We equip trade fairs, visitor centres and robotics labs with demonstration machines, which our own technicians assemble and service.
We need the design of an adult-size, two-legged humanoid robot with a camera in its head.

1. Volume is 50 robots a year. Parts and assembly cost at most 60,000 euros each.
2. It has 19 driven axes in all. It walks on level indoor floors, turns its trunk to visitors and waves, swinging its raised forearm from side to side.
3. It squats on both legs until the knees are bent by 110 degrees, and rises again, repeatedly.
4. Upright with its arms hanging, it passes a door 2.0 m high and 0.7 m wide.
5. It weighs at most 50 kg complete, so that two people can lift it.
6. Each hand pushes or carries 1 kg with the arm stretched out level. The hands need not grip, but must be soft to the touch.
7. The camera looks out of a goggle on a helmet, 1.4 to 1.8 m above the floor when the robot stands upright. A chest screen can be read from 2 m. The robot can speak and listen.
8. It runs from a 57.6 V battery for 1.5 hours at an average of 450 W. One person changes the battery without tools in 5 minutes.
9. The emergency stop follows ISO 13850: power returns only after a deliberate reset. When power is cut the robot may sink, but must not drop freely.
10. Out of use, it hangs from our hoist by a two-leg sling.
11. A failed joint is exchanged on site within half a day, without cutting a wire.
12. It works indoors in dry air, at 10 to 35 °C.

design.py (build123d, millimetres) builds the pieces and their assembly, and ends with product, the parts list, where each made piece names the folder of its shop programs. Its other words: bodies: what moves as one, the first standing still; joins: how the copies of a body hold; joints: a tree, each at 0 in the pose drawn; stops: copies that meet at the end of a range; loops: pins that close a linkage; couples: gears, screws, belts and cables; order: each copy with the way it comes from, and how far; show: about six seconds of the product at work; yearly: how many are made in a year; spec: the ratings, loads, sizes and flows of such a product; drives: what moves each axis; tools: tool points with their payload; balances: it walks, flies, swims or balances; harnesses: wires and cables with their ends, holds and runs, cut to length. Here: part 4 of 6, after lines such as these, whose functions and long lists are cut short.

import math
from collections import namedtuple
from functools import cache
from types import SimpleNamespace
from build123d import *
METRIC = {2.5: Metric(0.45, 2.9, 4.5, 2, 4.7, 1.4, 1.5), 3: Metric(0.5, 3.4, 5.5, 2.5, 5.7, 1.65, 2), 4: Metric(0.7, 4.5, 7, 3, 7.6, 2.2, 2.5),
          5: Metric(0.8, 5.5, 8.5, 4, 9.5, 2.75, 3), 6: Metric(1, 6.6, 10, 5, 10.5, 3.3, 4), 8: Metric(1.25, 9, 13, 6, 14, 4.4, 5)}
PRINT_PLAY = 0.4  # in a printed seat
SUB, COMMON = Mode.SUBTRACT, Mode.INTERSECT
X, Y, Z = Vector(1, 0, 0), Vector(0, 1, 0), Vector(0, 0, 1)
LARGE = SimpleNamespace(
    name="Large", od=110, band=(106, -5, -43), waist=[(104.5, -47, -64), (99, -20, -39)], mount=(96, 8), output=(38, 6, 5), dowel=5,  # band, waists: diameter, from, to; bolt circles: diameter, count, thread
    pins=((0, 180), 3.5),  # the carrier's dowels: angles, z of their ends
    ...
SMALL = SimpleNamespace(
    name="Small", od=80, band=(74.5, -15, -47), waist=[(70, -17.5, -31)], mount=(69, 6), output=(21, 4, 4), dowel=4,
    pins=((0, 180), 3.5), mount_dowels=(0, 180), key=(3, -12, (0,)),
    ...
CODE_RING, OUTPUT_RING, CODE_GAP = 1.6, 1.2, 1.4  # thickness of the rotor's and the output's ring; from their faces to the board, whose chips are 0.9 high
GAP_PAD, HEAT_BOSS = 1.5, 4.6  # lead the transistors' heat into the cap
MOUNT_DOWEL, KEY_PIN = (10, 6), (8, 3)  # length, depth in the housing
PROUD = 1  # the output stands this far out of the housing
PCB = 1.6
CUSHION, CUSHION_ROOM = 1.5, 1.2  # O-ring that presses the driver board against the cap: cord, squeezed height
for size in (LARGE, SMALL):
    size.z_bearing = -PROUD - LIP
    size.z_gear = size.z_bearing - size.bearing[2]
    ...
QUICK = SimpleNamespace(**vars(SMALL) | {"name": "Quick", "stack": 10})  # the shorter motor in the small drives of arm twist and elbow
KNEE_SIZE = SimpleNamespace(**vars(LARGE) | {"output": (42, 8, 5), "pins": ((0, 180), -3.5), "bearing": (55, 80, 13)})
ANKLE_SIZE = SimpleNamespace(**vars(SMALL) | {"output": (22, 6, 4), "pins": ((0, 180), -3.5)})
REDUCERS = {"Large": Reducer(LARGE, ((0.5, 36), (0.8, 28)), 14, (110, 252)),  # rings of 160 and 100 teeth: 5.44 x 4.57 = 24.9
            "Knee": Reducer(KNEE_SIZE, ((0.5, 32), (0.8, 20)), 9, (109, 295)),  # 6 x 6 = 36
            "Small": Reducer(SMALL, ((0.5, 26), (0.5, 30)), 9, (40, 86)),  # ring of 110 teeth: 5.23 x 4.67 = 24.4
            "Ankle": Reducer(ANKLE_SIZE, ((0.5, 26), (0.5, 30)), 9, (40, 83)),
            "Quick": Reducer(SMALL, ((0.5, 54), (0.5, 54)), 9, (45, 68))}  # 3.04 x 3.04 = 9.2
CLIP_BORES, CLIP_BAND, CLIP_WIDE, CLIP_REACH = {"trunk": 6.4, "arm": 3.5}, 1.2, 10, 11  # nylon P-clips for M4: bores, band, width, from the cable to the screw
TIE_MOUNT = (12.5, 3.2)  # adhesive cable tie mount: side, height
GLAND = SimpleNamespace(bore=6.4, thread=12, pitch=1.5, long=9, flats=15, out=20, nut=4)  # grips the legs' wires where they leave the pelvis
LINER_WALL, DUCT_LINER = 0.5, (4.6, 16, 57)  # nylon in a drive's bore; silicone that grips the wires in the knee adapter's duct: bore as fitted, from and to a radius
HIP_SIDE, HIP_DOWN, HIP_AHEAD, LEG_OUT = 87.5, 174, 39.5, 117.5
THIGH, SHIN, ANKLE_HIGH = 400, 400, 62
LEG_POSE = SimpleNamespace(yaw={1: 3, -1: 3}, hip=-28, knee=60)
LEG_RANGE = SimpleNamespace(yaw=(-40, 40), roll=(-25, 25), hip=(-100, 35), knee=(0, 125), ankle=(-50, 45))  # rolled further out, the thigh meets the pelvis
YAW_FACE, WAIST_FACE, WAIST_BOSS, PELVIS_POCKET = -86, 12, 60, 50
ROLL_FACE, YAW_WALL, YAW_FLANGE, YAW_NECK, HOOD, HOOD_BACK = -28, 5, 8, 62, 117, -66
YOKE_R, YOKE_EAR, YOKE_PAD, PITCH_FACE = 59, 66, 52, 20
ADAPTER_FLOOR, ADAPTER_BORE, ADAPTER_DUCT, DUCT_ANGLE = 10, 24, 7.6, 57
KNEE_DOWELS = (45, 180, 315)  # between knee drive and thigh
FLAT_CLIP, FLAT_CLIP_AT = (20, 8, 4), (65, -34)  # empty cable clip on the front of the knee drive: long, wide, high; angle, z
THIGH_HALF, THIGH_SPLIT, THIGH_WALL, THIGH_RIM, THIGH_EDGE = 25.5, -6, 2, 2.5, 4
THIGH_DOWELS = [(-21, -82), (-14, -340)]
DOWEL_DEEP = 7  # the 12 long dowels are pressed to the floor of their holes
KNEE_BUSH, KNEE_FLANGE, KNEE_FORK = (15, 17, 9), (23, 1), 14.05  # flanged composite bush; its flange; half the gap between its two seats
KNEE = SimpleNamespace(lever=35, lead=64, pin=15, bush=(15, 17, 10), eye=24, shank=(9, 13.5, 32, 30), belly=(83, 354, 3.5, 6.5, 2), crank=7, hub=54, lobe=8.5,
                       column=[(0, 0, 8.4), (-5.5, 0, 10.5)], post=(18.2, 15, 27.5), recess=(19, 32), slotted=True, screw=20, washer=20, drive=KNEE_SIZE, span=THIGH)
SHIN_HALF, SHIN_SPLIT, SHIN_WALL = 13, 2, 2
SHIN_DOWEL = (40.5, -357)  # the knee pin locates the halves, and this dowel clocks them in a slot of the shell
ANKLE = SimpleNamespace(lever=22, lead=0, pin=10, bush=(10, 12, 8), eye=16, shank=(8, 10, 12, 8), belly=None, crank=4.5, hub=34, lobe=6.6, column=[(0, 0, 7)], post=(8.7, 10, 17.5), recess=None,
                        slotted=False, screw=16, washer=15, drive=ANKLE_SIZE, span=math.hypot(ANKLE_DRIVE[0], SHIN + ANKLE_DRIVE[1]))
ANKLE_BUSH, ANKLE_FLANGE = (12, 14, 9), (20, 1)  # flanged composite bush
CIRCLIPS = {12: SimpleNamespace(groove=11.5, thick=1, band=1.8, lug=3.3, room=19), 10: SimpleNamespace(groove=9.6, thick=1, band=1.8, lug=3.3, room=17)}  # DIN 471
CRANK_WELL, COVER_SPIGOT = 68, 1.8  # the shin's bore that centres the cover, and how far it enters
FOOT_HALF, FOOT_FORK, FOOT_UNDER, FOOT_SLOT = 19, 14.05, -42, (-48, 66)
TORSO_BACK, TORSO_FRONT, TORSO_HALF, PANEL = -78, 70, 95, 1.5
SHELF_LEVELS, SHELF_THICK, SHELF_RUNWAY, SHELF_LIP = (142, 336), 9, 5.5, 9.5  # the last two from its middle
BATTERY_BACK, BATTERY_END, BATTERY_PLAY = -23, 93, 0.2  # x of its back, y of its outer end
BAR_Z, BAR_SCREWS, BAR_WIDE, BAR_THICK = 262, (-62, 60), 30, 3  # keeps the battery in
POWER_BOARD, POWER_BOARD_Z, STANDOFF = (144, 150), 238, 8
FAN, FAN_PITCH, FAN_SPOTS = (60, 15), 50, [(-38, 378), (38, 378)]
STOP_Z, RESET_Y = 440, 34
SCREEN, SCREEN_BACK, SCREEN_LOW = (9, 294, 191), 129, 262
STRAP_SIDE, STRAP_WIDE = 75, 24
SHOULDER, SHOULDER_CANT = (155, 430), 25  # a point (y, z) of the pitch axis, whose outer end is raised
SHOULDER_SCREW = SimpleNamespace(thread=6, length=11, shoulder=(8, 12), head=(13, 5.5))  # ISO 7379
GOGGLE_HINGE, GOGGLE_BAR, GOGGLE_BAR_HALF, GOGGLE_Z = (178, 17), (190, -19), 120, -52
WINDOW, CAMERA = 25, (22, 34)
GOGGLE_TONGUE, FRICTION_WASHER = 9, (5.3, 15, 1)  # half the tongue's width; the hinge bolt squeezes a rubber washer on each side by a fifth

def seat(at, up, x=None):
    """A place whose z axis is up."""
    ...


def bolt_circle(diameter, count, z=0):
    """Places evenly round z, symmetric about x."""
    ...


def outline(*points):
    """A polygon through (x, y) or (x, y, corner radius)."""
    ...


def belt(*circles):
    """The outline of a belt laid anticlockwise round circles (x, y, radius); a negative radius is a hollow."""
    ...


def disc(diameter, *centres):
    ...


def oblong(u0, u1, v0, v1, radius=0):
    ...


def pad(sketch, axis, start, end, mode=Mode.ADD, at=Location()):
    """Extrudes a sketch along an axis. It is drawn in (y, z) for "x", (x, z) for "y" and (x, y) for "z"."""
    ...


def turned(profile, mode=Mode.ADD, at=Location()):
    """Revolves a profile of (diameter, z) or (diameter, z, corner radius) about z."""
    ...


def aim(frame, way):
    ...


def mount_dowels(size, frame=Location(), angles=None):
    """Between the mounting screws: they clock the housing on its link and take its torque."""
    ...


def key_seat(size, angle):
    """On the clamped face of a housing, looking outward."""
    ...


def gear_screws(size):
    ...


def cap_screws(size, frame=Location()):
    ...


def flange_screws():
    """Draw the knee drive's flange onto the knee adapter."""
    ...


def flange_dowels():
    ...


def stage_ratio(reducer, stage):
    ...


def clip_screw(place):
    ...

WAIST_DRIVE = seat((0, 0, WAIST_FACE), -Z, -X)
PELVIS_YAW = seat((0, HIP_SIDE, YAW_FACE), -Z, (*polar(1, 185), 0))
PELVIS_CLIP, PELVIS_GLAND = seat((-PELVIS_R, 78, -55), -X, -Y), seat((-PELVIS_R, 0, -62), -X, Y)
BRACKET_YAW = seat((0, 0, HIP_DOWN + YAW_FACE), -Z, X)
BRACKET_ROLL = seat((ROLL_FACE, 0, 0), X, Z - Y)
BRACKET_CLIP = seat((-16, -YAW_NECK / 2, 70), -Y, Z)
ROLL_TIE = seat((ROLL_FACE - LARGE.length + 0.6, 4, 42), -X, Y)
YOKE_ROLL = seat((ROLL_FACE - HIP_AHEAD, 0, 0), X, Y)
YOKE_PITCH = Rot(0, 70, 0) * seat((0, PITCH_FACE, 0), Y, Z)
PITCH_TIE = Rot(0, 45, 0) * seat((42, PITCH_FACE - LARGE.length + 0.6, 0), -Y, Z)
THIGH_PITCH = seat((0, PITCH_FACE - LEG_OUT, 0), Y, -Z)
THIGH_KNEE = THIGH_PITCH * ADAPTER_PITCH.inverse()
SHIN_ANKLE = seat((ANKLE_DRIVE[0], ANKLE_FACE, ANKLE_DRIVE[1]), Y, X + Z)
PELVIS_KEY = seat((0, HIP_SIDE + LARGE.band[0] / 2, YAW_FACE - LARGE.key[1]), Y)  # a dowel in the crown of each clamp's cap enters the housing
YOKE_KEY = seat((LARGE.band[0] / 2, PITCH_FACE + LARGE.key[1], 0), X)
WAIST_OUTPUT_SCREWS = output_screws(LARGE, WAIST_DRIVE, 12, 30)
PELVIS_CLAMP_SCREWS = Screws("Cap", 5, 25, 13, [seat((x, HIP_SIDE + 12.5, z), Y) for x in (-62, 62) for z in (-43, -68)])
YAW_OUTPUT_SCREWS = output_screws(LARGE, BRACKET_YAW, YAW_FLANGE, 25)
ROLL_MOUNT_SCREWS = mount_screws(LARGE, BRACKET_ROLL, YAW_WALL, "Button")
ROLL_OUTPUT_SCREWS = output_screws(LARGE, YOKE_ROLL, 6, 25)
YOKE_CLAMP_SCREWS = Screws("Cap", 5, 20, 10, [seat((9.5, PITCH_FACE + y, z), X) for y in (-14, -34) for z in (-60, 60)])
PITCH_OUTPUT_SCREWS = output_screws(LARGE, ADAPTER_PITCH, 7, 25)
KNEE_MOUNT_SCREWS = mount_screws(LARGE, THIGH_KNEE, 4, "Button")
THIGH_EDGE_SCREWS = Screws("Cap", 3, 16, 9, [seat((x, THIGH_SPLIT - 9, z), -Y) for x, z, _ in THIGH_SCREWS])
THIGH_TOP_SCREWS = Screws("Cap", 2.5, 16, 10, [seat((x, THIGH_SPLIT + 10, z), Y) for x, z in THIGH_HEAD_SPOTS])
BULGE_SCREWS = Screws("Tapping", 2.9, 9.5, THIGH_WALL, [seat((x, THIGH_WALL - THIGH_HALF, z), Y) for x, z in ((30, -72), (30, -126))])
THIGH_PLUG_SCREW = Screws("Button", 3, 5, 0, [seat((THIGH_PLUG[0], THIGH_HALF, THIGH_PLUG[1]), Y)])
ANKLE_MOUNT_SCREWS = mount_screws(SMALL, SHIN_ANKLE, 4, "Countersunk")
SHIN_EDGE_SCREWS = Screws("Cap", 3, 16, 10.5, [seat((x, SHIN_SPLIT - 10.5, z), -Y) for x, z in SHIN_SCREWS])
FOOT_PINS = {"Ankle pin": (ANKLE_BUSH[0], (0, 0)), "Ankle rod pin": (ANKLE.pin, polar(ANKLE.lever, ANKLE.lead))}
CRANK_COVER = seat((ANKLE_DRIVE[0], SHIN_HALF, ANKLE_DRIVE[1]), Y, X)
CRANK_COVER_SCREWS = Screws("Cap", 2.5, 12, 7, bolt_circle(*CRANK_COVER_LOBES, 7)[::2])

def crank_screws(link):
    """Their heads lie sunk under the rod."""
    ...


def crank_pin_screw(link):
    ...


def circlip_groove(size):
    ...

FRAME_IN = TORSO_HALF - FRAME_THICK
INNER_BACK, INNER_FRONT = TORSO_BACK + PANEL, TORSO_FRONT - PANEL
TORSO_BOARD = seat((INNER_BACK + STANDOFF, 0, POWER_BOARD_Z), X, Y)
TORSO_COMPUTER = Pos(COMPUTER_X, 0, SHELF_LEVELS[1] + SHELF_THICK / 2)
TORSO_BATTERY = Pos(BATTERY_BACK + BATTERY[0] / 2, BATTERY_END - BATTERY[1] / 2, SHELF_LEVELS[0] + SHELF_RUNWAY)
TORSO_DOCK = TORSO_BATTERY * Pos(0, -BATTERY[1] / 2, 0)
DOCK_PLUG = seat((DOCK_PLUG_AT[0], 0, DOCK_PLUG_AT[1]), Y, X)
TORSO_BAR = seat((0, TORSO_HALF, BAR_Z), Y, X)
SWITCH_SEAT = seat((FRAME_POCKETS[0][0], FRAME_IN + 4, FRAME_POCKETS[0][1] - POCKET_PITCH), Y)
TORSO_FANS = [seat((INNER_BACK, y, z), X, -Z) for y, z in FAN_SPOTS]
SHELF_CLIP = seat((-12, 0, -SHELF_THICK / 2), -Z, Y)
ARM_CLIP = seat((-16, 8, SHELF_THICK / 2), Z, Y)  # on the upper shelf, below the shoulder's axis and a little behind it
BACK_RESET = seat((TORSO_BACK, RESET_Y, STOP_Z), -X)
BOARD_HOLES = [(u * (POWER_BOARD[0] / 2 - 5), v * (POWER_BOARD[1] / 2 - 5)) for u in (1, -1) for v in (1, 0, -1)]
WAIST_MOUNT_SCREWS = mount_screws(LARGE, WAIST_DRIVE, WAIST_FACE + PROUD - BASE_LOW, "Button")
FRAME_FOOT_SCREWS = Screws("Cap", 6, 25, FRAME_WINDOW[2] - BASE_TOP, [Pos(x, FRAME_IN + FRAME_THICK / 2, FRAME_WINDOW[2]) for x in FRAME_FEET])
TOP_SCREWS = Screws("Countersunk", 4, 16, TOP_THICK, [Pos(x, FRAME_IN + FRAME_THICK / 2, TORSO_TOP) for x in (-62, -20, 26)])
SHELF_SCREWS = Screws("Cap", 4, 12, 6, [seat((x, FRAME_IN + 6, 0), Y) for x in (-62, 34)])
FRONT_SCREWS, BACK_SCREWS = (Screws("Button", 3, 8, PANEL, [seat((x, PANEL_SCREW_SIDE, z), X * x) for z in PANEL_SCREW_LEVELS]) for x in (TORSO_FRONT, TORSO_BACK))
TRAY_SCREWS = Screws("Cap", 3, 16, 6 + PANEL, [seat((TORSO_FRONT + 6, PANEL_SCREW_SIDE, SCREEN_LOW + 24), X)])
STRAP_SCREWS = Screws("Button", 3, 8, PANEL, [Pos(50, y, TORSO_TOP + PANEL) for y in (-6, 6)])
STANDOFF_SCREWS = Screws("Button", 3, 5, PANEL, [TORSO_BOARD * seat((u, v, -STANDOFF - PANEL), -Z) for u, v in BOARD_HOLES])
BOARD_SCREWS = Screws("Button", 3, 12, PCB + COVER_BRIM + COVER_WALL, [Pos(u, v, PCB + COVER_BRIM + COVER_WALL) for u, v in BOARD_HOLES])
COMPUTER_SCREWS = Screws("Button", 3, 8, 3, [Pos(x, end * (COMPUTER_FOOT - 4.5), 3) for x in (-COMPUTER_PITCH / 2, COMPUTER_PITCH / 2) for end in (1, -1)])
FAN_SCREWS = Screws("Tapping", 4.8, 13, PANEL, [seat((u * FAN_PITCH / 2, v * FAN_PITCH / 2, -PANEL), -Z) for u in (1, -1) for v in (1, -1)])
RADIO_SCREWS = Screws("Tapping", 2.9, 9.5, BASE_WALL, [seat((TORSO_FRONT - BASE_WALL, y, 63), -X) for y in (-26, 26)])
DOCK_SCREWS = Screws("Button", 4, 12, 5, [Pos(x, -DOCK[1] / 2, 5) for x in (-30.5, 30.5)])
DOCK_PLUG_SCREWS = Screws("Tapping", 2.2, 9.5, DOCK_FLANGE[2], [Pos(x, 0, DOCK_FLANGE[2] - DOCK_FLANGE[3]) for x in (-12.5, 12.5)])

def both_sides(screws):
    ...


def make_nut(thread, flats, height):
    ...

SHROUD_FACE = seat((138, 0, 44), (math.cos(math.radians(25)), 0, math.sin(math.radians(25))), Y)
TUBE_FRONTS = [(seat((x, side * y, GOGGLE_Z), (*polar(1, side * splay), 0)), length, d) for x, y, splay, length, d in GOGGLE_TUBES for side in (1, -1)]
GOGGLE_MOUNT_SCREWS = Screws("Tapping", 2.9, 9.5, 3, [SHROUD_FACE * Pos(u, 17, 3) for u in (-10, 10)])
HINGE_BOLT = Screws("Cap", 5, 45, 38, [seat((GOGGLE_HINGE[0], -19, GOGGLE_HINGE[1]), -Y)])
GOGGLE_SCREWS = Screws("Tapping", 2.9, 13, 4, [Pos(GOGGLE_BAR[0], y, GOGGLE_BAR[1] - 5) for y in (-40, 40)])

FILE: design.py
def make_goggle_mount():
    """A plate on the shroud, and an arm that ends in the fork of the goggle's hinge."""
    with BuildPart() as mount:
        pad(oblong(-16, 16, -22, 22, 4), "z", 0, 6, at=SHROUD_FACE)
        pad(belt((153, 35, 12), (*GOGGLE_HINGE, 11)), "y", -19, 19)
        turned([(0, -30), (14, -30, 2), (14, -22), (8, -22), (8, 22), (14, 22), (14, 30, 2), (0, 30)], at=seat((153, 0, 35), Y))  # release buttons
        gap = GOGGLE_TONGUE + 0.8 * FRICTION_WASHER[2]
        pad(oblong(164, 200, -5, 40), "y", -gap, gap, SUB)
        pad(disc(90), "z", -10, 0, SUB, SHROUD_FACE)
        HINGE_BOLT.clear()
        GOGGLE_MOUNT_SCREWS.clear(recess=5)
    return mount.part


def make_goggle_bridge():
    """Carriage, post and the cross bar with a connector at each end."""
    x, z = GOGGLE_BAR
    with BuildPart() as bridge:
        pad(belt((*GOGGLE_HINGE, 9), (200, 9, 7)), "y", -GOGGLE_TONGUE, GOGGLE_TONGUE)
        pad(outline((192, 0), (236, -2, 2), (236, 6, 2), (230, 17, 2), (192, 19, 2)), "y", -17, 17)
        pad(outline((184, -26), (222, -30, 8), (227, 2), (194, 2), (184, -8)), "y", -13, 13)
        pad(oblong(x - 13, x + 13, z - 9, z + 7, 5), "y", -86, 86)
        half = [(13, 80), (13, 88), (21, 88, 1), (21, 106, 2), (12, 108), (12, 114), (6, 115), (6, GOGGLE_BAR_HALF), (0, GOGGLE_BAR_HALF), (0, 80)]
        for end in (1, -1):
            turned(half, at=seat((x, 0, z + 1), Y * end))
        pad(disc(11, (206, -10)), "y", -17, 17)
        HINGE_BOLT.clear()
        GOGGLE_SCREWS.clear(recess=14)
    return bridge.part


def make_goggle_body():
    x, z = GOGGLE_BAR
    with BuildPart() as body:
        pad(outline((146, -72, 6), (172, -84, 6), (200, -46, 6), (200, 46, 6), (172, 84, 6), (146, 72, 6)), "z", GOGGLE_Z + 6, z - 9)
        for front, length, d in TUBE_FRONTS:
            turned([(0, 0), (d - 3, 0, 1), (d - 3, -5), (d, -5), (d, -26), (36, -28), (36, 14 - length), (39, 12 - length), (39, -length, 2), (0, -length)], at=front)
            if length > 80:  # grip of the focus ring
                with Locations(front * Pos(0, 0, -15.5)), PolarLocations(d / 2, 20, 9):
                    Box(2, 2, 17, mode=SUB)
        glass, barrel = WINDOW + PRINT_PLAY, CAMERA[0] + PRINT_PLAY
        for front, length, d in TUBE_FRONTS:
            turned([(0, 0), (d - 9, 0), (glass, -5), (glass, -8), (CAMERA[0] - 4, -8), (CAMERA[0] - 4, -10), (barrel, -10), (barrel, -34), (31, -34), (31, -length - 15), (0, -length - 15)], SUB, front)
        pad(oblong(140, 182, -66, 66, 6), "z", GOGGLE_Z + 13, z - 11.5, SUB)  # hollow, open to the rear
        GOGGLE_SCREWS.tap()
    return body.part


def make_camera():
    diameter, length = CAMERA
    with BuildPart() as camera:
        turned([(0, 0), (diameter, 0, 1), (diameter, length), (14, length), (8, length - 3), (0, length - 3)])
    return camera.part


def make_lock_nut():
    with BuildPart() as nut:
        add(make_nut(5, 8, 4.7))
        turned([(5, 4.7), (7.5, 4.7), (6.4, 6.2), (5, 6.2)])
    return nut.part


ALU, STRONG_ALU, SHEET_ALU, STEEL, NYLON = "aluminium 6061-T6", "aluminium 7075-T6", "aluminium 5052-H32", "alloy steel 42CrMo4", "PA12"
BLACK, DYED = "black anodised", "#1e1e20 plastic"
STANDARDS = {"Cap": "ISO4762 M", "Button": "ISO7380 M", "Countersunk": "ISO10642 M", "Tapping": "TAPPING "}
pieces, places, bodies = {}, {}, {"pelvis": []}
joins, joints, stops, loops, couples, drives, harnesses = [], [], [], [], [], [], []


def made(name, material, finish):
    pieces[name] = {"folder": name.lower().replace(" ", "_"), "material": material, "finish": finish}


def bought(name, sold_as, material, finish, grams, **more):
    pieces[name] = {"bought": sold_as, "material": material, "finish": finish, "grams": grams, **more}


def bearing(name, sold_as, grams):
    for part, mass in zip(("outer", "inner"), grams):
        bought(f"{name} {part} ring", sold_as, "bearing steel", "ground steel", mass)


def tapped(spots, size, top, bottom):
    return [{"male": False, "d": size, "pitch": METRIC[size].pitch, "from": point(s, 0, 0, top), "to": point(s, 0, 0, bottom)} for s in spots]


def point(frame, *at):
    return [round(v, 4) for v in (frame * Pos(*at)).position]


def way(frame, local):
    return [round(v, 7) for v in aim(frame, Vector(local))]


def sided(place, side):
    """A place of the left side (side = 1), or its mirror image on the right (-1)."""
    flip = lambda v: Vector(v.X, side * v.Y, v.Z)
    return seat(flip(place.position), flip(aim(place, Z)), flip(aim(place, X)))


def copy(piece, place, body):
    places.setdefault(piece, []).append(place)
    bodies.setdefault(body, []).append(name := f"{piece}-{len(places[piece])}")
    return name


def copies(piece, shape):
    return [place * shape for place in places[piece]]


def hinge(name, on, moves, frame, axis, travel=None, pose=0):
    joints.append({"name": name, "type": "hinge", "on": on, "moves": moves, "at": point(frame, 0, 0, 0), "axis": way(frame, axis)})
    if travel:
        joints[-1]["range"] = sorted(end - pose for end in travel)


class Bench:
    """A sub-assembly and its steps. Things come in along a direction of their own frame."""

    def __init__(self, name):
        self.name, self.steps = name, []

    def step(self, names, frame, local, travel):
        self.steps.append({"put": names, "from": way(frame, local), "travel": travel} if any("put" in s for s in self.steps) else {"put": names})

    def put(self, piece, place, body, local=Z, travel=100, **held):
        """held: press=copy, glue=copy and so on."""
        self.step([name := copy(piece, place, body)], place, local, travel)
        joins.extend([name, other, how] for how, other in held.items())
        return name

    def bearing(self, name, place, outer_body, inner_body, local, travel, **held):
        rings = [copy(f"{name} outer ring", place, outer_body), copy(f"{name} inner ring", place, inner_body)]
        self.step(rings, place, local, travel)
        joins.extend([rings[0], other, how] for how, other in held.items())
        return rings[1]

    def screw(self, screws, frame, body, side=1, beyond=2, aside=None):
        """aside: from where they are brought in front of their holes, if not straight."""
        # Every screw that goes into metal is set with medium threadlocker, which is not listed as a join
        pieces[screws.name] = {"bought": f"{STANDARDS[screws.head]}{screws.size}x{screws.length}", "finish": "blackened steel"}
        rows = {}
        for spot in screws.places:
            place = frame * sided(spot, side)
            rows.setdefault(tuple(way(place, Z)), []).append(copy(screws.name, place, body))
        for axis, names in rows.items():
            if aside:
                self.steps.append({"put": names, "path": [[v * (screws.length + beyond) for v in axis], way(frame, aside)]})
            else:
                self.step(names, Location(), axis, screws.length + beyond)

    def fit(self, other, frame=Location(), local=Z, travel=100):
        self.steps.append({"group": other.name, "steps": other.steps})
        self.step(["@" + other.name], frame, local, travel)


# Motor: rated and peak N m (18 and 51 kPa in the air gap), top rpm on the 57.6 V bus, and grams of the stack with the copper in its slots, of the end turns and of the rotor
LARGE.motor, SMALL.motor, QUICK.motor = (3.2, 8.9, 3300, (500, 95, 196)), (1.12, 3.15, 3200, (197, 42, 82)), (0.75, 2.1, 4200, (131, 42, 56))
# Grams of the output bearing's rings, ring gear and sun; the rotor's bearings and the grams of their rings; the output bearing's static rating
LARGE.grams, LARGE.number, LARGE.rings, LARGE.kilonewtons = (157, 113, 162, 10), 6804, (12, 6), 20.9
SMALL.grams, SMALL.number, SMALL.rings, SMALL.kilonewtons = (71, 49, 62, 6), 6802, (4.7, 2.4), 8.36
for size, base in ((KNEE_SIZE, LARGE), (ANKLE_SIZE, SMALL)):
    size.motor, size.grams = base.motor, base.grams
EFFICIENCY = 0.94
SPEED_LIMIT = 1100  # degrees a second, set in the drivers
NONIUS = "magnetic encoder ring {} x {} x {}, master and nonius track, axial"
for size in (LARGE, SMALL):
    for part, material, finish in (("housing", ALU, BLACK), ("output hub", STRONG_ALU, BLACK), ("bearing shield", ALU, "aluminium"), ("rotor shaft", STEEL, "steel"), ("rotor cup", STRONG_ALU, "aluminium"),
                                   ("rear cap", ALU, BLACK), ("encoder tube", STRONG_ALU, "aluminium"), ("tube bush", "acetal (POM)", "black plastic"), ("driver board", "FR4", "black")):
        made(f"{size.name} {part}", material, finish)
    bearing(f"{size.name} output bearing", "crossed roller bearing {} x {} x {}, both rings in one piece, {} kN".format(*size.bearing, size.kilonewtons), size.grams)
    bearing(f"{size.name} rotor bearing", "deep groove ball bearing {} x {} x {}, {}-2Z/C3".format(*size.rotor_bearing, size.number), size.rings)  # the k5 seat takes 6 of at least 11 um of clearance
    bought(f"{size.name} lip seal", "shaft seal {} x {} x 3, NBR".format(*size.seal), "rubber NBR", "black rubber", 3)
    pieces[f"{size.name} cushion ring"] = {"bought": f"ORING {size.stator}x{CUSHION}"}
    bought(f"{size.name} gap pad", "thermal gap pad {1} x {2} x {3}, 6 W/mK, insulating".format(*size.gap_pad, GAP_PAD), "silicone", "grey rubber", 2)
    bought(f"{size.name} rotor code ring", NONIUS.format(*size.code_ring, CODE_RING), "bonded ferrite on a steel carrier", "dark grey plastic", 7)
for size in (LARGE, SMALL, QUICK):
    motor = f"frameless torque motor {size.stator} x {size.stack}, bore {size.rotor_bore}, {size.motor[0]} N m, 57.6 V winding with thermistor and solder pins"
    for (part, material, finish), grams in zip((("stator", "laminated silicon steel", "steel"), ("windings", "copper, potted", "copper"), ("magnet rotor", "steel ring with neodymium magnets", "nickel")), size.motor[3]):
        bought(f"{size.name} {part}", motor, material, finish, grams)
made("Quick rotor cup", STRONG_ALU, "aluminium")
for name, bore, outside in (("Large", LARGE.tube[1], LARGE.output_ring), ("Small", SMALL.tube[1], SMALL.output_ring), ("Knee", SMALL.tube[1], LARGE.output_ring)):
    bought(f"{name} output code ring", NONIUS.format(bore, outside, OUTPUT_RING), "bonded ferrite on a steel carrier", "dark grey plastic", 3)
made("Knee housing", ALU, BLACK)
bearing("Knee output bearing", "cylindrical roller bearing {} x {} x {}, NUP 1911, ribs on both rings, 31 kN".format(*KNEE_SIZE.bearing), (130, 72))
made("Knee encoder rod", STRONG_ALU, "aluminium")
for name, reducer in REDUCERS.items():
    size = reducer.size
    gear_set = f"two-stage planetary reducer set {size.gear_od:g} x {size.gear_width}, {stage_ratio(reducer, 0) * stage_ratio(reducer, 1):.1f} to 1, bore {reducer.bore}"
    bought(f"{name} ring gear", gear_set, "nitrided steel", "steel", size.grams[2])
    bought(f"{name} planet carrier", gear_set, "case-hardened steel", "steel", reducer.grams[1], threads=tapped(bolt_circle(*size.output[:2]), size.output[2], -size.hub, size.z_plate))
    bought(f"{name} first carrier", gear_set, "case-hardened steel", "steel", reducer.grams[0])
    bought(f"{name} sun", gear_set, "case-hardened steel", "steel", size.grams[3])
for sizes in ("4x10", "4x12", "5x8", "5x10"):
    pieces[f"Dowel {sizes}"] = {"bought": f"ISO2338 {sizes}"}
bought("Spring pin 3x8", "coiled spring pin ISO 8750 3 x 8", "spring steel", "blackened spring steel", 0.3)


def socket_mouth(unit, end):
    return unit.frame * Rot(0, 0, end * unit.size.socket_angle) * Pos(unit.size.mouth, 0, unit.size.z_board - PCB)


def drive(axis, kind, case, frame, output, flange, turns=None, shut=False, lined=False, spare=None, clamped=False):
    """Builds one drive: its housing at frame on the body case, its hub at flange on the body output. It is greased for life, and exchanged whole.
    turns: the joint at its output, if that isn't the axis itself; shut: its bore is covered; lined: wires run through it; spare: the plug for its unused socket, and that socket; clamped: held round its housing."""
    reducer, bench, rotor, middle = REDUCERS[kind], Bench(f"{axis} drive"), f"{axis} rotor", f"{axis} first carrier"
    s, knee, cranked = reducer.size, kind == "Knee", kind in ("Knee", "Ankle")
    own, motor = "Knee" if knee else s.name, QUICK if kind == QUICK.name else s
    at = lambda z: frame * Pos(0, 0, z)
    put = lambda part, place, body, local=-Z, **held: bench.put(f"{s.name} {part}", place, body, local, 90, **held)
    bench.size, bench.frame, bench.case = s, frame, case
    bench.housing = housing = bench.put(f"{own} housing", frame, case)
    for place in () if clamped else mount_dowels(s, frame, KNEE_DOWELS if knee else None):
        bench.put(f"Dowel {s.dowel}x{MOUNT_DOWEL[0]}", place * Pos(0, 0, -MOUNT_DOWEL[1]), case, Z, 15, press=housing)
    if clamped and s is SMALL:  # rides in the clamp's slit
        bench.put("Spring pin 3x8", frame * key_seat(s, 0) * Pos(0, 0, -KEY_PIN[1]), case, Z, 10, press=housing)
    put("lip seal", at(-PROUD - 0.2), case, Z, press=housing)  # sold oversize, and drawn as pressed in
    bench.bearing(f"{own} output bearing", at(s.z_gear), case, output, -Z, 90)
    gear, carrier, first = copy(f"{kind} ring gear", frame, case), copy(f"{kind} planet carrier", flange, output), copy(f"{kind} first carrier", frame, middle)
    bench.step([gear, carrier, first], frame, -Z, 90)
    spindle = Bench(f"{axis} output hub with encoder shaft")
    hub = spindle.put(f"{kind} crank" if cranked else f"{s.name} output hub", flange, output, press=carrier)
    tube = spindle.put("Knee encoder rod" if knee else f"{s.name} encoder tube", frame, output, -Z, 15, press=hub)
    bench.fit(spindle, frame, Z, 90)
    if cranked:
        bench.screw(crank_screws(KNEE if knee else ANKLE), flange, output)

    core = Bench(f"{axis} rotor unit")
    shield = core.put(f"{s.name} bearing shield", frame, case)
    front = core.bearing(f"{s.name} rotor bearing", at(s.z_bearings[0]), case, rotor, -Z, 30, glue=shield)
    shaft = core.put(f"{s.name} rotor shaft", frame, rotor, -Z, 40, press=front)
    joins.append([core.bearing(f"{s.name} rotor bearing", at(s.z_bearings[1]), case, rotor, -Z, 30, glue=shield), shaft, "press"])
    sun = core.put(f"{kind} sun", frame, rotor, Z, 20, glue=shaft)
    bell = Bench(f"{axis} rotor bell")
    cup = bell.put(f"{motor.name} rotor cup", frame, rotor, press=shaft)  # pressed wet with retaining compound
    magnets = bell.put(f"{motor.name} magnet rotor", at(s.z_stack), rotor, Z, 30, glue=cup)
    bell.put(f"{s.name} rotor code ring", at(s.z_rotor - CODE_RING), rotor, -Z, 10, glue=cup)
    core.fit(bell, frame, -Z, 30)
    bench.fit(core, frame, -Z, 70)
    bench.screw(gear_screws(s), frame, case)
    bench.put(f"{own} output code ring", at(s.z_rotor - CODE_RING), output, -Z, 90, glue=tube)

    # The board goes on before the stator's glue sets: keyed in the housing's notches, it clocks the stator by the three leads
    stator = copy(f"{motor.name} stator", at(s.z_stack), case)
    bench.step([stator, windings := copy(f"{motor.name} windings", at(s.z_stack), case)], frame, -Z, 50)
    joins.append([stator, housing, "glue"])
    put("cushion ring", at(s.z_board + CUSHION_ROOM / 2), case)
    bench.board = put("driver board", at(s.z_board) * Rot(180, 0, 0), case, Z, solder=windings)
    if not knee:  # the knee adapter is that drive's cap
        lid = Bench(f"{axis} rear cap with bush")
        bench.cap = lid.put(f"{s.name} rear cap", frame, case)
        lid.put(f"{s.name} tube bush", frame, case, Z, 15, press=bench.cap)
        lid.put(f"{s.name} gap pad", at(s.z_rear + HEAT_BOSS), case, Z, 10, glue=bench.cap)
        bench.fit(lid, frame, -Z, 30)
        bench.screw(cap_screws(s), frame, case)
    if shut:
        bench.put("Bore cover", at(-s.length) * Rot(180, 0, 0), case, Z, 5, glue=bench.cap)
    if lined:
        put("bore liner", frame, output, Z, glue=tube)
    if spare:
        bench.put(spare[0], socket_mouth(bench, spare[1]), case, X, 20, snap=bench.board)

    joint = next(j for j in joints if j["name"] == (turns or axis))
    sense = round(Vector(joint["axis"]).dot(aim(frame, Z))) * (1 if joint["on"] == case else -1)
    ratio = stage_ratio(reducer, 0) * stage_ratio(reducer, 1)
    hinge(middle, case, middle, at(s.z_planets[0]), Z)
    hinge(rotor, case, rotor, at(s.z_bearings[0]), Z)
    couples.append({"follows": middle, "drive": joint["name"], "ratio": round(sense * stage_ratio(reducer, 1), 4), "between": [first, carrier], "unit": True})
    couples.append({"follows": rotor, "drive": middle, "ratio": round(stage_ratio(reducer, 0), 4), "between": [sun, first], "unit": True})
    rated, peak, rpm, _ = motor.motor
    drives.append({"joint": axis, "by": [windings, magnets], "rated": int(rated * ratio * EFFICIENCY), "peak": int(peak * ratio * EFFICIENCY), "speed": min(int(6 * rpm / ratio), SPEED_LIMIT), "brake": False})
    return bench


for bore in CLIP_BORES.values():
    bought(f"P-clip {bore} mm", f"nylon P-clip {bore} mm, 10 wide, M4, black", "pa6", "black plastic", 0.6)
bought("Tie mount", "self-adhesive cable tie mount 12.5 x 12.5", "pa6", "black plastic", 0.2)
bought("Bus plug", "latching plug Micro-Fit+ 1 x 6 with crimp contacts, black, 10 A a contact", "pa6", "black plastic", 1)
bought("End plug", "latching terminating plug Micro-Fit+ 1 x 6, 120 ohm across the CAN pins", "pa6", "black plastic", 0.6)
bought("Blank plug", "latching blanking plug Micro-Fit+ 1 x 6", "pa6", "black plastic", 0.5)
for size, grams in ((LARGE, 1.5), (SMALL, 0.7)):
    bought(f"{size.name} bore liner", f"flared nylon sleeve {size.tube[0] - 2 * LINER_WALL:g} x {size.tube[0]}", "pa6", "white plastic", grams)
bought("Duct liner", "silicone sleeve 5 x 8, 41 long", "silicone", "black rubber", 1.4)
bought("Long cable bush", "rubber cable bush 3.5 mm for a 9 mm hole, 21 long", "rubber", "black rubber", 1.6)
bought("Flat clip", "self-adhesive flat cable clip 20 x 8", "pa6", "black plastic", 0.5)
for name, male, grams, span in (("Cable gland", True, 3.5, (-GLAND.long, -0.5)), ("Cable gland nut", False, 0.6, (0, GLAND.nut))):
    bought(name, "cable gland M12 x 1.5 with lock nut, clamps 3.5 to 7", "pa6", "black plastic", grams, threads=[{"male": male, "d": GLAND.thread, "pitch": GLAND.pitch, "from": [0, 0, span[0]], "to": [0, 0, span[1]]}])
bought("Bore cover", "self-adhesive cover cap 18 x 0.4", "PVC", "black plastic", 0.14)
bought("Cable bush", "rubber cable bush 5.5 mm for a 9 mm hole", "rubber", "black rubber", 0.4)


def clip(bench, place, body, bore=CLIP_BORES["trunk"]):
    """Screws a P-clip on, and gives the hold that it makes."""
    name = bench.put(f"P-clip {bore} mm", place, body, Z, 10)
    bench.screw(clip_screw(Location()), place, body)
    return {"by": name, "at": point(place, 0, 0, CLIP_BAND + bore / 2), "along": way(place, Y)}


def bushing(bench, piece, place, body, middle, travel, **held):
    """Puts a bush, sleeve or gland, and gives the hold that it makes."""
    return {"by": bench.put(piece, place, body, Z, travel, **held), "at": point(place, 0, 0, middle), "along": way(place, Z)}


def tie(bench, place, body, on, cable=5):
    name = bench.put("Tie mount", place, body, Z, 5, glue=on)
    return {"tie": name, "at": point(place, 0, 0, TIE_MOUNT[1] + cable / 2 + 0.1), "along": way(place, Y)}


SIDES = {1: "left", -1: "right"}
for name in ("Pelvis", "Pelvis cap", "Yaw bracket", "Roll yoke", "Yoke cap", "Knee adapter", "Foot"):
    made(name, STRONG_ALU, BLACK)
for hand in ("Left", "Right"):
    for name in ("thigh frame", "thigh shell", "shin frame", "shin shell"):
        made(f"{hand} {name}", STRONG_ALU, BLACK)
    made(f"{hand} thigh cable cover", NYLON, DYED)
for name in ("Knee crank", "Ankle crank", "Knee rod", "Ankle rod", "Knee pin", "Knee rod pin", "Ankle pin", "Ankle rod pin"):
    made(name, STEEL, "steel")
made("Crank cover", ALU, BLACK)
made("Sole", "rubber NR", "black rubber")
made("Knee buffer", "rubber NR", "black rubber")
LINED = "mild steel strip with sintered bronze and PTFE lining"  # these bushes are sold oversize, and drawn as pressed in
for name, sizes, grams in (("Large bush", KNEE.bush, 3.7), ("Small bush", ANKLE.bush, 2)):
    bought(name, "wrapped composite bush {} x {} x {}".format(*sizes), LINED, "tin-plated steel", grams)
for name, sizes, flange, grams in (("Knee bush", KNEE_BUSH, KNEE_FLANGE, 4.8), ("Ankle bush", ANKLE_BUSH, ANKLE_FLANGE, 3.9)):
    bought(name, "flanged composite bush {} x {} x {}, flange {}".format(*sizes, flange[0]), LINED, "tin-plated steel", grams)
for size, grams in ((12, 0.5), (10, 0.34)):
    bought(f"Circlip {size}", f"shaft circlip DIN 471 {size} x {CIRCLIPS[size].thick}", "spring steel", "blackened spring steel", grams, flexible=True)
for title, link, grams in (("Knee", KNEE, 2.3), ("Ankle", ANKLE, 1.3)):
    bought(f"{title} crank washer", f"large washer 4.3 x {link.washer} x 1", "steel", "zinc steel", grams)

ANKLE_POSE = -LEG_POSE.hip - LEG_POSE.knee
PELVIS = Pos(0, 0, ANKLE_HIGH + SHIN * math.cos(math.radians(ANKLE_POSE)) + THIGH * math.cos(math.radians(LEG_POSE.hip)) + HIP_DOWN)
robot = Bench("robot")
pelvis = robot.put("Pelvis", PELVIS, "pelvis")
pelvis_gland = bushing(robot, "Cable gland", PELVIS * PELVIS_GLAND, "pelvis", (GLAND.out - GLAND.long) / 2, 15)
robot.put("Cable gland nut", PELVIS * PELVIS_GLAND * Pos(0, 0, -4 - GLAND.nut), "pelvis", -Z, 10)
pelvis_clips = {side: clip(robot, PELVIS * sided(PELVIS_CLIP, side), "pelvis") for side in SIDES}


def linkage(link, name, title, on, crank, far_pin, driven):
    """The joints of a parallelogram, and its rod with two bushes."""
    pin = crank * Pos(link.lever, 0, link.crank + 0.5)
    toward = far_pin.position - pin.position
    place = seat(pin.position, aim(pin, Z), toward - aim(pin, Z) * toward.dot(aim(pin, Z)))
    hinge(f"{name} crank", on, f"{name} crank", crank, Z)
    hinge(f"{name} rod", f"{name} crank", f"{name} rod", pin * Pos(0, 0, link.bush[2] / 2), Z)
    loops.append({"between": [f"{name} rod", driven], "at": point(place, link.span, 0, link.bush[2] / 2), "axis": way(place, Z)})
    bench = Bench(f"{name} rod with bushes")
    rod = bench.put(f"{title} rod", place, f"{name} rod")
    for x in (0, link.span):
        bench.put("Large bush" if link is KNEE else "Small bush", place * Pos(x, 0, 0), f"{name} rod", Z, 15, press=rod)
    return bench


def retain_rod(bench, link, title, crank, body):
    bench.put(f"{title} crank washer", crank * crank_pin_screw(link).places[0] * Pos(0, 0, -1), body, Z, 20)
    bench.screw(crank_pin_screw(link), crank, body)


def fit_clamp_cap(piece, place, key, unit):
    bench = Bench(f"cap of the {unit.name}")
    cap = bench.put(piece, place, unit.case, clamp=unit.housing)
    bench.put("Dowel 5x8", place * key * Pos(0, 0, 0.2 - KEY_PIN[1]), unit.case, -Z, 10, press=cap)
    robot.fit(bench, place * key, Z, 80)


def build_leg(side):
    n, hand, out = SIDES[side], SIDES[side].title(), Y * side
    leg = SimpleNamespace(side=side)
    leg.yaw = yaw = PELVIS * Pos(0, side * HIP_SIDE, -HIP_DOWN) * Rot(0, 0, LEG_POSE.yaw[side])
    leg.roll = roll = yaw * Pos(HIP_AHEAD, 0, 0)
    leg.thigh = thigh = roll * Pos(0, side * LEG_OUT, 0) * Rot(0, LEG_POSE.hip, 0)
    leg.shin = shin = thigh * Pos(0, 0, -THIGH) * Rot(0, LEG_POSE.knee, 0)
    foot = shin * Pos(0, 0, -SHIN) * Rot(0, ANKLE_POSE, 0)
    at = lambda frame, place: frame * sided(place, side)
    outward = lambda frame, x, y, z: at(frame, seat((x, y, z), Y, X))
    hinge(f"{n} hip yaw", "pelvis", f"{n} yaw bracket", yaw * Pos(BRACKET_YAW.position), Z, LEG_RANGE.yaw, LEG_POSE.yaw[side])
    hinge(f"{n} hip roll", f"{n} yaw bracket", f"{n} roll yoke", yaw * Pos(ROLL_FACE, 0, 0), X * side, LEG_RANGE.roll)
    hinge(f"{n} hip pitch", f"{n} roll yoke", f"{n} thigh", roll * Pos(out * PITCH_FACE), Y, LEG_RANGE.hip, LEG_POSE.hip)
    hinge(f"{n} knee", f"{n} thigh", f"{n} shin", shin, Y, LEG_RANGE.knee, LEG_POSE.knee)
    hinge(f"{n} ankle", f"{n} shin", f"{n} foot", foot, Y, LEG_RANGE.ankle, ANKLE_POSE)

    knee_crank = seat(at(thigh, THIGH_KNEE).position, aim(thigh, out), aim(shin * Rot(0, -KNEE.lead, 0), X))
    ankle_crank = seat(at(shin, SHIN_ANKLE).position, aim(shin, out), aim(foot * Rot(0, -ANKLE.lead, 0), X))
    knee_lever, ankle_lever = outward(shin * Rot(0, -KNEE.lead, 0), KNEE.lever, 0, 0), outward(foot * Rot(0, -ANKLE.lead, 0), ANKLE.lever, 0, 0)
    knee_rod = linkage(KNEE, f"{n} knee", "Knee", f"{n} thigh", knee_crank, knee_lever, f"{n} shin")
    ankle_rod = linkage(ANKLE, f"{n} ankle", "Ankle", f"{n} shin", ankle_crank, ankle_lever, f"{n} foot")
    leg.yaw_drive = drive(f"{n} hip yaw", "Large", "pelvis", at(PELVIS, PELVIS_YAW), f"{n} yaw bracket", yaw * BRACKET_YAW, shut=True, clamped=True)
    leg.roll_drive = drive(f"{n} hip roll", "Large", f"{n} yaw bracket", at(yaw, BRACKET_ROLL), f"{n} roll yoke", roll * YOKE_ROLL, shut=True)
    leg.pitch_drive = drive(f"{n} hip pitch", "Large", f"{n} roll yoke", at(roll, YOKE_PITCH), f"{n} thigh", at(thigh, THIGH_PITCH), lined=True, clamped=True)
    leg.knee_drive = drive(f"{n} knee", "Knee", f"{n} thigh", at(thigh, THIGH_KNEE), f"{n} knee crank", knee_crank, f"{n} knee crank")
    leg.ankle_drive = drive(f"{n} ankle", "Ankle", f"{n} shin", at(shin, SHIN_ANKLE), f"{n} ankle crank", ankle_crank, f"{n} ankle crank", shut=True, spare=("End plug", side))

    # Hip, from the pelvis out
    robot.fit(leg.yaw_drive, PELVIS, out)
    fit_clamp_cap("Pelvis cap", PELVIS * Rot(0, 0, 90 - 90 * side), PELVIS_KEY, leg.yaw_drive)
    robot.screw(PELVIS_CLAMP_SCREWS, PELVIS, "pelvis", side)
    body = f"{n} yaw bracket"
    bracket = robot.put("Yaw bracket", yaw, body, -Z, 40)
    robot.screw(YAW_OUTPUT_SCREWS, yaw, body)
    leg.bracket_tie = tie(robot, at(yaw, BRACKET_CLIP), body, bracket, 6.2)
    robot.fit(leg.roll_drive, yaw, -X, 60)
    robot.screw(ROLL_MOUNT_SCREWS, yaw, body)
    leg.roll_tie = tie(robot, at(yaw, ROLL_TIE), body, leg.roll_drive.cap, 6.2)
    body, yoke = f"{n} roll yoke", roll * Rot(90 - 90 * side, 0, 0)
    robot.put("Roll yoke", yoke, body, X)
    robot.screw(ROLL_OUTPUT_SCREWS, yoke, body)
    pair = Bench(f"{n} hip pitch and knee drives")
    pair.fit(leg.pitch_drive)
    leg.pitch_tie = tie(pair, at(roll, PITCH_TIE), body, leg.pitch_drive.cap, 4.6)
    leg.adapter = pair.put("Knee adapter", leg.knee_drive.frame, f"{n} thigh", Z, 30)
    pair.screw(PITCH_OUTPUT_SCREWS, leg.knee_drive.frame, f"{n} thigh")
    duct = at(thigh, THIGH_PITCH * Rot(0, 0, -DUCT_ANGLE) * seat((0, 0, ADAPTER_FLOOR / 2), X))
    leg.duct = bushing(pair, "Duct liner", duct, f"{n} thigh", sum(DUCT_LINER[1:]) / 2, 50, press=leg.adapter)
    for place in flange_dowels():
        pair.put("Dowel 4x12", leg.knee_drive.frame * place * Pos(0, 0, -DOWEL_DEEP), f"{n} thigh", Z, 15, press=leg.adapter)
    pair.put("Large gap pad", leg.knee_drive.frame * Pos(0, 0, LARGE.z_rear + HEAT_BOSS), f"{n} thigh", Z, 10, glue=leg.adapter)
    pair.fit(leg.knee_drive, thigh, out, 30)
    pair.screw(flange_screws(), leg.knee_drive.frame, f"{n} thigh", beyond=1)
    pair.put("Flat clip", at(thigh, THIGH_KNEE * Rot(0, 0, -FLAT_CLIP_AT[0]) * Pos(0, 0, FLAT_CLIP_AT[1])), f"{n} thigh", X, 20, glue=leg.knee_drive.housing)
    robot.fit(pair, roll, X)
    fit_clamp_cap("Yoke cap", yoke, YOKE_KEY, leg.pitch_drive)
    robot.screw(YOKE_CLAMP_SCREWS, yoke, body)

    # Inner half of the thigh
    inner, body = Bench(f"{n} thigh frame with bush"), f"{n} thigh"
    frame = inner.put(f"{hand} thigh frame", thigh, body)
    inner.put("Knee bush", outward(shin, 0, -KNEE_FORK, 0), body, Z, 30, press=frame)
    for x, z in THIGH_DOWELS:
        inner.put("Dowel 4x12", outward(thigh, x, THIGH_SPLIT - DOWEL_DEEP, z), body, Z, 15, press=frame)
    buffer = inner.put("Knee buffer", thigh, body, out, 45, press=frame)
    leg.thigh_ties = [tie(inner, outward(thigh, 14, THIGH_WALL - THIGH_HALF, z), body, frame) for z in (-125, -215, -310)]
    leg.knee_tie = tie(inner, at(shin, seat((0, -THIGH_HALF, 0), -Y, X)) * Rot(0, 0, side * 25), body, frame)
    inner.put(f"{hand} thigh cable cover", thigh, body, -out, 20)
    inner.screw(BULGE_SCREWS, thigh, body, side)
    robot.fit(inner, thigh, out, 65)
    robot.screw(KNEE_MOUNT_SCREWS, thigh, body, side)

    # Shin, with both rods and the foot
    lower, body = Bench(f"{n} lower leg"), f"{n} shin"
    half = lower.put(f"{hand} shin frame", shin, body)
    lower.put("Ankle bush", at(foot, seat((0, -SHIN_HALF, 0), -Y)), body, Z, 15, press=half)
    lower.put("Dowel 4x12", outward(shin, SHIN_DOWEL[0], SHIN_SPLIT - DOWEL_DEEP, SHIN_DOWEL[1]), body, Z, 15, press=half)
    lower.fit(leg.ankle_drive, shin, -out, 45)
    lower.screw(ANKLE_MOUNT_SCREWS, shin, body, side)
    lower.fit(ankle_rod, shin, out, 30)
    retain_rod(lower, ANKLE, "Ankle", ankle_crank, f"{n} ankle crank")
    lower.put("Knee rod pin", knee_lever, body, Z, 30, press=half)
    lower.put("Knee pin", outward(shin, 0, 0, 0), body, Z, 50, press=half)
    lower.fit(knee_rod, shin, out, 30)
    shell = lower.put(f"{hand} shin shell", shin, body, out, 30)
    stops.extend({"joint": f"{n} knee", "at": end - LEG_POSE.knee, "between": [shell, buffer]} for end in LEG_RANGE.knee)
    lower.screw(SHIN_EDGE_SCREWS, shin, body, side)
    lower.put("Ankle bush", outward(foot, 0, SHIN_HALF, 0), body, Z, 15, press=shell)
    lid, place = Bench(f"{n} crank cover with bush"), at(shin, CRANK_COVER) * Rot(0, 0, 22.5 * (side - 1))
    cover = lid.put("Crank cover", place, body)
    lid.put("Small bush", place * Pos(0, 0, -COVER_SPIGOT), body, -Z, 15, press=cover)
    lower.fit(lid, place, Z, 20)
    lower.screw(CRANK_COVER_SCREWS, place, body)
    shoe, body = Bench(f"{n} foot with sole"), f"{n} foot"
    upper = shoe.put("Foot", foot, body)
    shoe.put("Sole", foot, body, -Z, 20, glue=upper)
    lower.fit(shoe, foot, -Z, 70)
    for name, (size, (x, z)) in FOOT_PINS.items():
        pin = lower.put(name, inward := at(foot, seat((x, 0, z), -Y, X)), body, -Z, 45, press=upper)
        lower.put(f"Circlip {size}", inward * Pos(0, 0, circlip_groove(size)[0] + 0.1), body, Z, 10, snap=pin)
    for end in (1, -1):
        lower.put("Bore cover", foot * seat((ANKLE.lever, end * FOOT_HALF, 0), Y * end), body, Z, 5, glue=upper)
    robot.fit(lower, thigh, out, 60)
    retain_rod(robot, KNEE, "Knee", knee_crank, f"{n} knee crank")
    leg.open_thigh = robot.steps[-1]["put"][0]

    # Outer half of the thigh
    outer, body = Bench(f"{n} thigh shell with bush"), f"{n} thigh"
    shell = outer.put(f"{hand} thigh shell", thigh, body)
    for axis in (shin, thigh):
        outer.put("Knee bush", at(axis, seat((0, KNEE_FORK, 0), -Y)), body, Z, 30, press=shell)
    outer.screw(THIGH_PLUG_SCREW, thigh, body, side)
    robot.fit(outer, thigh, out, 40)
    robot.screw(THIGH_EDGE_SCREWS, thigh, body, side, beyond=25)
    robot.screw(THIGH_TOP_SCREWS, thigh, body, side)
    return leg


for name in ("Waist base", "Left side frame", "Right side frame", "Battery shelf", "Top plate", "Shoulder mount"):
    made(name, ALU, BLACK)
made("Front panel", SHEET_ALU, BLACK)
made("Back panel", SHEET_ALU, BLACK)
made("Battery bar", SHEET_ALU, BLACK)
made("Battery dock", NYLON, DYED)
made("Screen strap", SHEET_ALU, "aluminium")
made("Screen tray", NYLON, DYED)
made("Radio cover", NYLON, DYED)
made("Power board", "FR4", "black")
made("Power board cover", NYLON, DYED)
fine_thread = lambda male, d, z0, z1: [{"male": male, "d": d, "pitch": 1, "from": [0, 0, z0], "to": [0, 0, z1]}]
STOP, SWITCH, MONITOR = "mushroom emergency stop switch, 16 mm bush, round contact block with solder tabs, 2 NC, 5 A", "rotary master switch 12 mm with knob, 1 NO, 3 A at 80 V DC", "portable monitor 13.3 inch, USB-C, 5 V 8 W"
bought("Battery", "lithium-ion battery pack 57.6 V 15 Ah, 864 Wh, slide-in, with grip, protection board, thermistor and keyed sockets", "cells in an aluminium case", "black plastic", 4600)
bought("Battery pad", "self-adhesive foam pad 70 x 24 x 3", "foam", "black rubber", 0.5)
bought("Dock plug", "panel plug XT60 with flange, 30 A", "pa6", "black plastic", 6)
bought("Thumb screw", "knurled thumb screw M4 x 12, with collar, head 16 x 9.5", "steel", "blackened steel", 8.5, threads=[{"male": True, "d": 4, "pitch": 0.7, "from": [0, 0, 0], "to": [0, 0, -12]}])
bought("Motion computer", "fanless embedded computer 12 V 30 W with five CAN ports", "aluminium", "dark grey paint", 620)
bought("Inertial unit", "inertial measurement unit, serial, 5 V 0.3 W", "aluminium", "orange paint", 16)
bought("Radio receiver", "radio receiver 2.4 GHz, serial bus, 12 V 0.5 W", "ABS", "black plastic", 7)
bought("Fan", "axial fan 60 x 60 x 15, 12 V 1.6 W, 28 m3/h", "pbt, glass-filled", "black plastic", 41)

bought("Stop button", STOP, "pa6", "red plastic", 16, threads=fine_thread(True, 16, -9.5, -0.5))
bought("Stop button nut", STOP, "pa6", "grey plastic", 0.8, threads=fine_thread(False, 16, 0, 4))
RESET = "push button 12 mm with solder tabs, momentary, 1 NO, 1 A"
bought("Reset button", RESET, "pa6", "blue plastic", 4, threads=fine_thread(True, 12, -10, -0.5))
bought("Reset button nut", RESET, "brass", "nickel", 1.4, threads=fine_thread(False, 12, 0, 3))
bought("Master switch", SWITCH, "pa6", "black plastic", 28, threads=fine_thread(True, 12, -10, -0.5))
bought("Master switch nut", SWITCH, "brass", "nickel", 1.4, threads=fine_thread(False, 12, 0, 3))
bought("Standoff", "brass pillar M3, 8 long, tapped through", "brass", "brass", 1.4, threads=tapped([Location()], 3, 0, STANDOFF))
bought("Monitor", MONITOR, "aluminium and plastics", "black plastic", 480)
bought("Monitor glass", MONITOR, "glass", "#34466e paint", 110)

legs = [build_leg(side) for side in SIDES]

hinge("waist", "pelvis", "torso", PELVIS * Pos(0, 0, WAIST_FACE), Z, (-135, 135))
waist_drive = drive("waist", "Large", "torso", PELVIS * WAIST_DRIVE, "pelvis", PELVIS * WAIST_DRIVE, lined=True, spare=("End plug", -1))
tub = Bench("waist base with drive")
waist_base = tub.put("Waist base", PELVIS, "torso")
radio = tub.put("Radio receiver", PELVIS * seat((TORSO_FRONT, 0, 34), X, Z), "torso", Z, 15, glue=waist_base)
tub.put("Radio cover", PELVIS, "torso", X, 20)
tub.screw(RADIO_SCREWS, PELVIS, "torso")
tub.fit(waist_drive)
tub.screw(WAIST_MOUNT_SCREWS, PELVIS, "torso")
robot.fit(tub)
robot.screw(WAIST_OUTPUT_SCREWS, PELVIS, "pelvis")
torso_ties, stages = {}, {}
for side, hand in SIDES.items():
    side_frame = robot.put(f"{hand.title()} side frame", PELVIS, "torso")
    torso_ties[hand] = tie(robot, PELVIS * sided(seat((-63, FRAME_IN, 418), -Y, X), side), "torso", side_frame, 4.4)
    robot.screw(FRAME_FOOT_SCREWS, PELVIS, "torso", side)
SWITCH_PLACE = PELVIS * SWITCH_SEAT
master_switch = robot.put("Master switch", SWITCH_PLACE, "torso", Z, 40)
robot.put("Master switch nut", SWITCH_PLACE * Pos(0, 0, -7), "torso", -Z, 25)
dock = Bench("lower shelf with battery dock")
dock.put("Battery shelf", PELVIS * Pos(0, 0, SHELF_LEVELS[0]), "torso")
dock.put("Battery dock", PELVIS * TORSO_DOCK, "torso", Z, 20)
dock.screw(DOCK_SCREWS, PELVIS * TORSO_DOCK, "torso")
dock_plug = dock.put("Dock plug", PELVIS * TORSO_DOCK * DOCK_PLUG, "torso", Z, 25)
dock.screw(DOCK_PLUG_SCREWS, PELVIS * TORSO_DOCK * DOCK_PLUG, "torso")
robot.fit(dock, PELVIS, X, 150)
robot.put("Battery shelf", PELVIS * Pos(0, 0, SHELF_LEVELS[1]) * Rot(180, 0, 0), "torso", X, 150)
for z in SHELF_LEVELS:
    robot.screw(both_sides(SHELF_SCREWS), PELVIS * Pos(0, 0, z), "torso")
shelf_clip = clip(robot, PELVIS * Pos(0, 0, SHELF_LEVELS[0]) * SHELF_CLIP, "torso")
for name, y in (("radio", 28), ("switch", 50)):
    torso_ties[name] = tie(robot, PELVIS * Pos(0, y, SHELF_LEVELS[0]) * SHELF_CLIP, "torso", "Battery shelf-1", 3.5)
for name, y in (("signals", 38), ("computer", -38)):
    torso_ties[name] = tie(robot, PELVIS * seat((BATTERY_BACK - 4, y, SHELF_LEVELS[1] - 2.5), -X, Y), "torso", "Battery shelf-2", 4.2)
arm_clips = {side: clip(robot, PELVIS * Pos(0, 0, SHELF_LEVELS[1]) * sided(ARM_CLIP, side), "torso", CLIP_BORES["arm"]) for side in SIDES}


def close_torso():
    """What follows the shoulder mounts: computer, back panel with the power board, battery, arms, top plate and front panel."""
    robot.put("Motion computer", PELVIS * TORSO_COMPUTER, "torso", X, 120)
    robot.screw(COMPUTER_SCREWS, PELVIS * TORSO_COMPUTER, "torso")
    back = Bench("back panel with power board")
    panel = back.put("Back panel", PELVIS * seat((TORSO_BACK, 0, 0), X, Y), "torso")
    torso_ties["stop"] = tie(back, PELVIS * seat((INNER_BACK, 0, FAN_SPOTS[0][1]), X, Y), "torso", panel, 4)
    for u, v in BOARD_HOLES:
        back.put("Standoff", PELVIS * TORSO_BOARD * Pos(u, v, -STANDOFF), "torso", Z, 15)
    back.screw(STANDOFF_SCREWS, PELVIS, "torso")
    back.put("Power board", PELVIS * TORSO_BOARD, "torso", Z, 30)
    back.put("Power board cover", PELVIS * TORSO_BOARD, "torso", Z, 40)
    back.screw(BOARD_SCREWS, PELVIS * TORSO_BOARD, "torso")
    for fan in TORSO_FANS:
        back.put("Fan", PELVIS * fan, "torso", Z, 20)
        back.screw(FAN_SCREWS, PELVIS * fan, "torso")
    back.put("Stop button", PELVIS * seat((TORSO_BACK, 0, STOP_Z), -X), "torso", Z, 40)
    back.put("Stop button nut", PELVIS * seat((INNER_BACK, 0, STOP_Z), X), "torso", Z, 40)
    back.put("Reset button", PELVIS * BACK_RESET, "torso", Z, 25)
    stages["back panel"] = back.put("Reset button nut", PELVIS * BACK_RESET * Pos(0, 0, -PANEL - 3), "torso", -Z, 25)
    robot.fit(back, PELVIS, -X, 60)
    robot.screw(both_sides(BACK_SCREWS), PELVIS, "torso")
    stages["open torso"] = robot.steps[-1]["put"][0]
    robot.put("Battery", PELVIS * TORSO_BATTERY, "torso", Y, 165)
    keeper = Bench("battery bar with pad")
    bar = keeper.put("Battery bar", PELVIS * TORSO_BAR, "torso")
    keeper.put("Battery pad", PELVIS * TORSO_BAR * seat((TORSO_BATTERY.position.X, 0, 0), -Z, X), "torso", Z, 10, glue=bar)
    robot.fit(keeper, PELVIS, Y, 20)
    for x in BAR_SCREWS:
        robot.put("Thumb screw", PELVIS * TORSO_BAR * Pos(x, 0, BAR_THICK), "torso", Z, 15)
    robot.steps += [step for arm in arms for step in arm.steps]
    robot.fit(build_top(), PELVIS, Z, 40)
    robot.screw(both_sides(TOP_SCREWS), PELVIS, "torso")
    stages["top on"] = robot.steps[-1]["put"][0]
    robot.put("Front panel", PELVIS * seat((INNER_FRONT, 0, 0), X, Y), "torso", Z, 20)
    robot.screw(both_sides(FRONT_SCREWS), PELVIS, "torso")
    robot.put("Screen tray", PELVIS, "torso", X, 20)
    robot.screw(both_sides(TRAY_SCREWS), PELVIS, "torso", beyond=70)
    screen = [copy(name, PELVIS * Pos(SCREEN_BACK, 0, SCREEN_LOW), "torso") for name in ("Monitor", "Monitor glass")]
    robot.step(screen, PELVIS, Z, 30)
    for side in SIDES:
        robot.put("Screen strap", PELVIS * Pos(0, side * STRAP_SIDE, 0), "torso", Z, 110, glue=screen[0])  # by acrylic foam tape
        robot.screw(STRAP_SCREWS, PELVIS * Pos(0, side * STRAP_SIDE, 0), "torso")


made("Arm spigot", STRONG_ALU, BLACK)
made("Arm socket", ALU, BLACK)
made("Forearm hub", STRONG_ALU, BLACK)
made("Arm bracket", ALU, BLACK)
made("Elbow cover", NYLON, DYED)
made("Hand knob", "rubber NR", "black rubber")
for hand in ("Left", "Right"):
    made(f"{hand} shoulder housing", ALU, BLACK)
    made(f"{hand} upper arm", NYLON, DYED)
    made(f"{hand} forearm", NYLON, DYED)
pieces["Insert M6"] = {"bought": "INSERT M6x12"}
bought("Screw sleeve", "flanged compression limiter for M4, knurled, 4 long", "brass", "brass", 1)
bought("Shoulder screw", "shoulder screw 8 x 12, M6, ISO 7379, 12.9", "alloy steel 12.9", "blackened steel", 11.9, threads=[{"male": True, "d": 6, "pitch": 1, "from": [0, 0, 0], "to": [0, 0, -SHOULDER_SCREW.length]}])


def shoulder_axis(side):
    return PELVIS * Pos(0, side * SHOULDER[0], SHOULDER[1]) * Rot(side * SHOULDER_CANT, 0, 0)
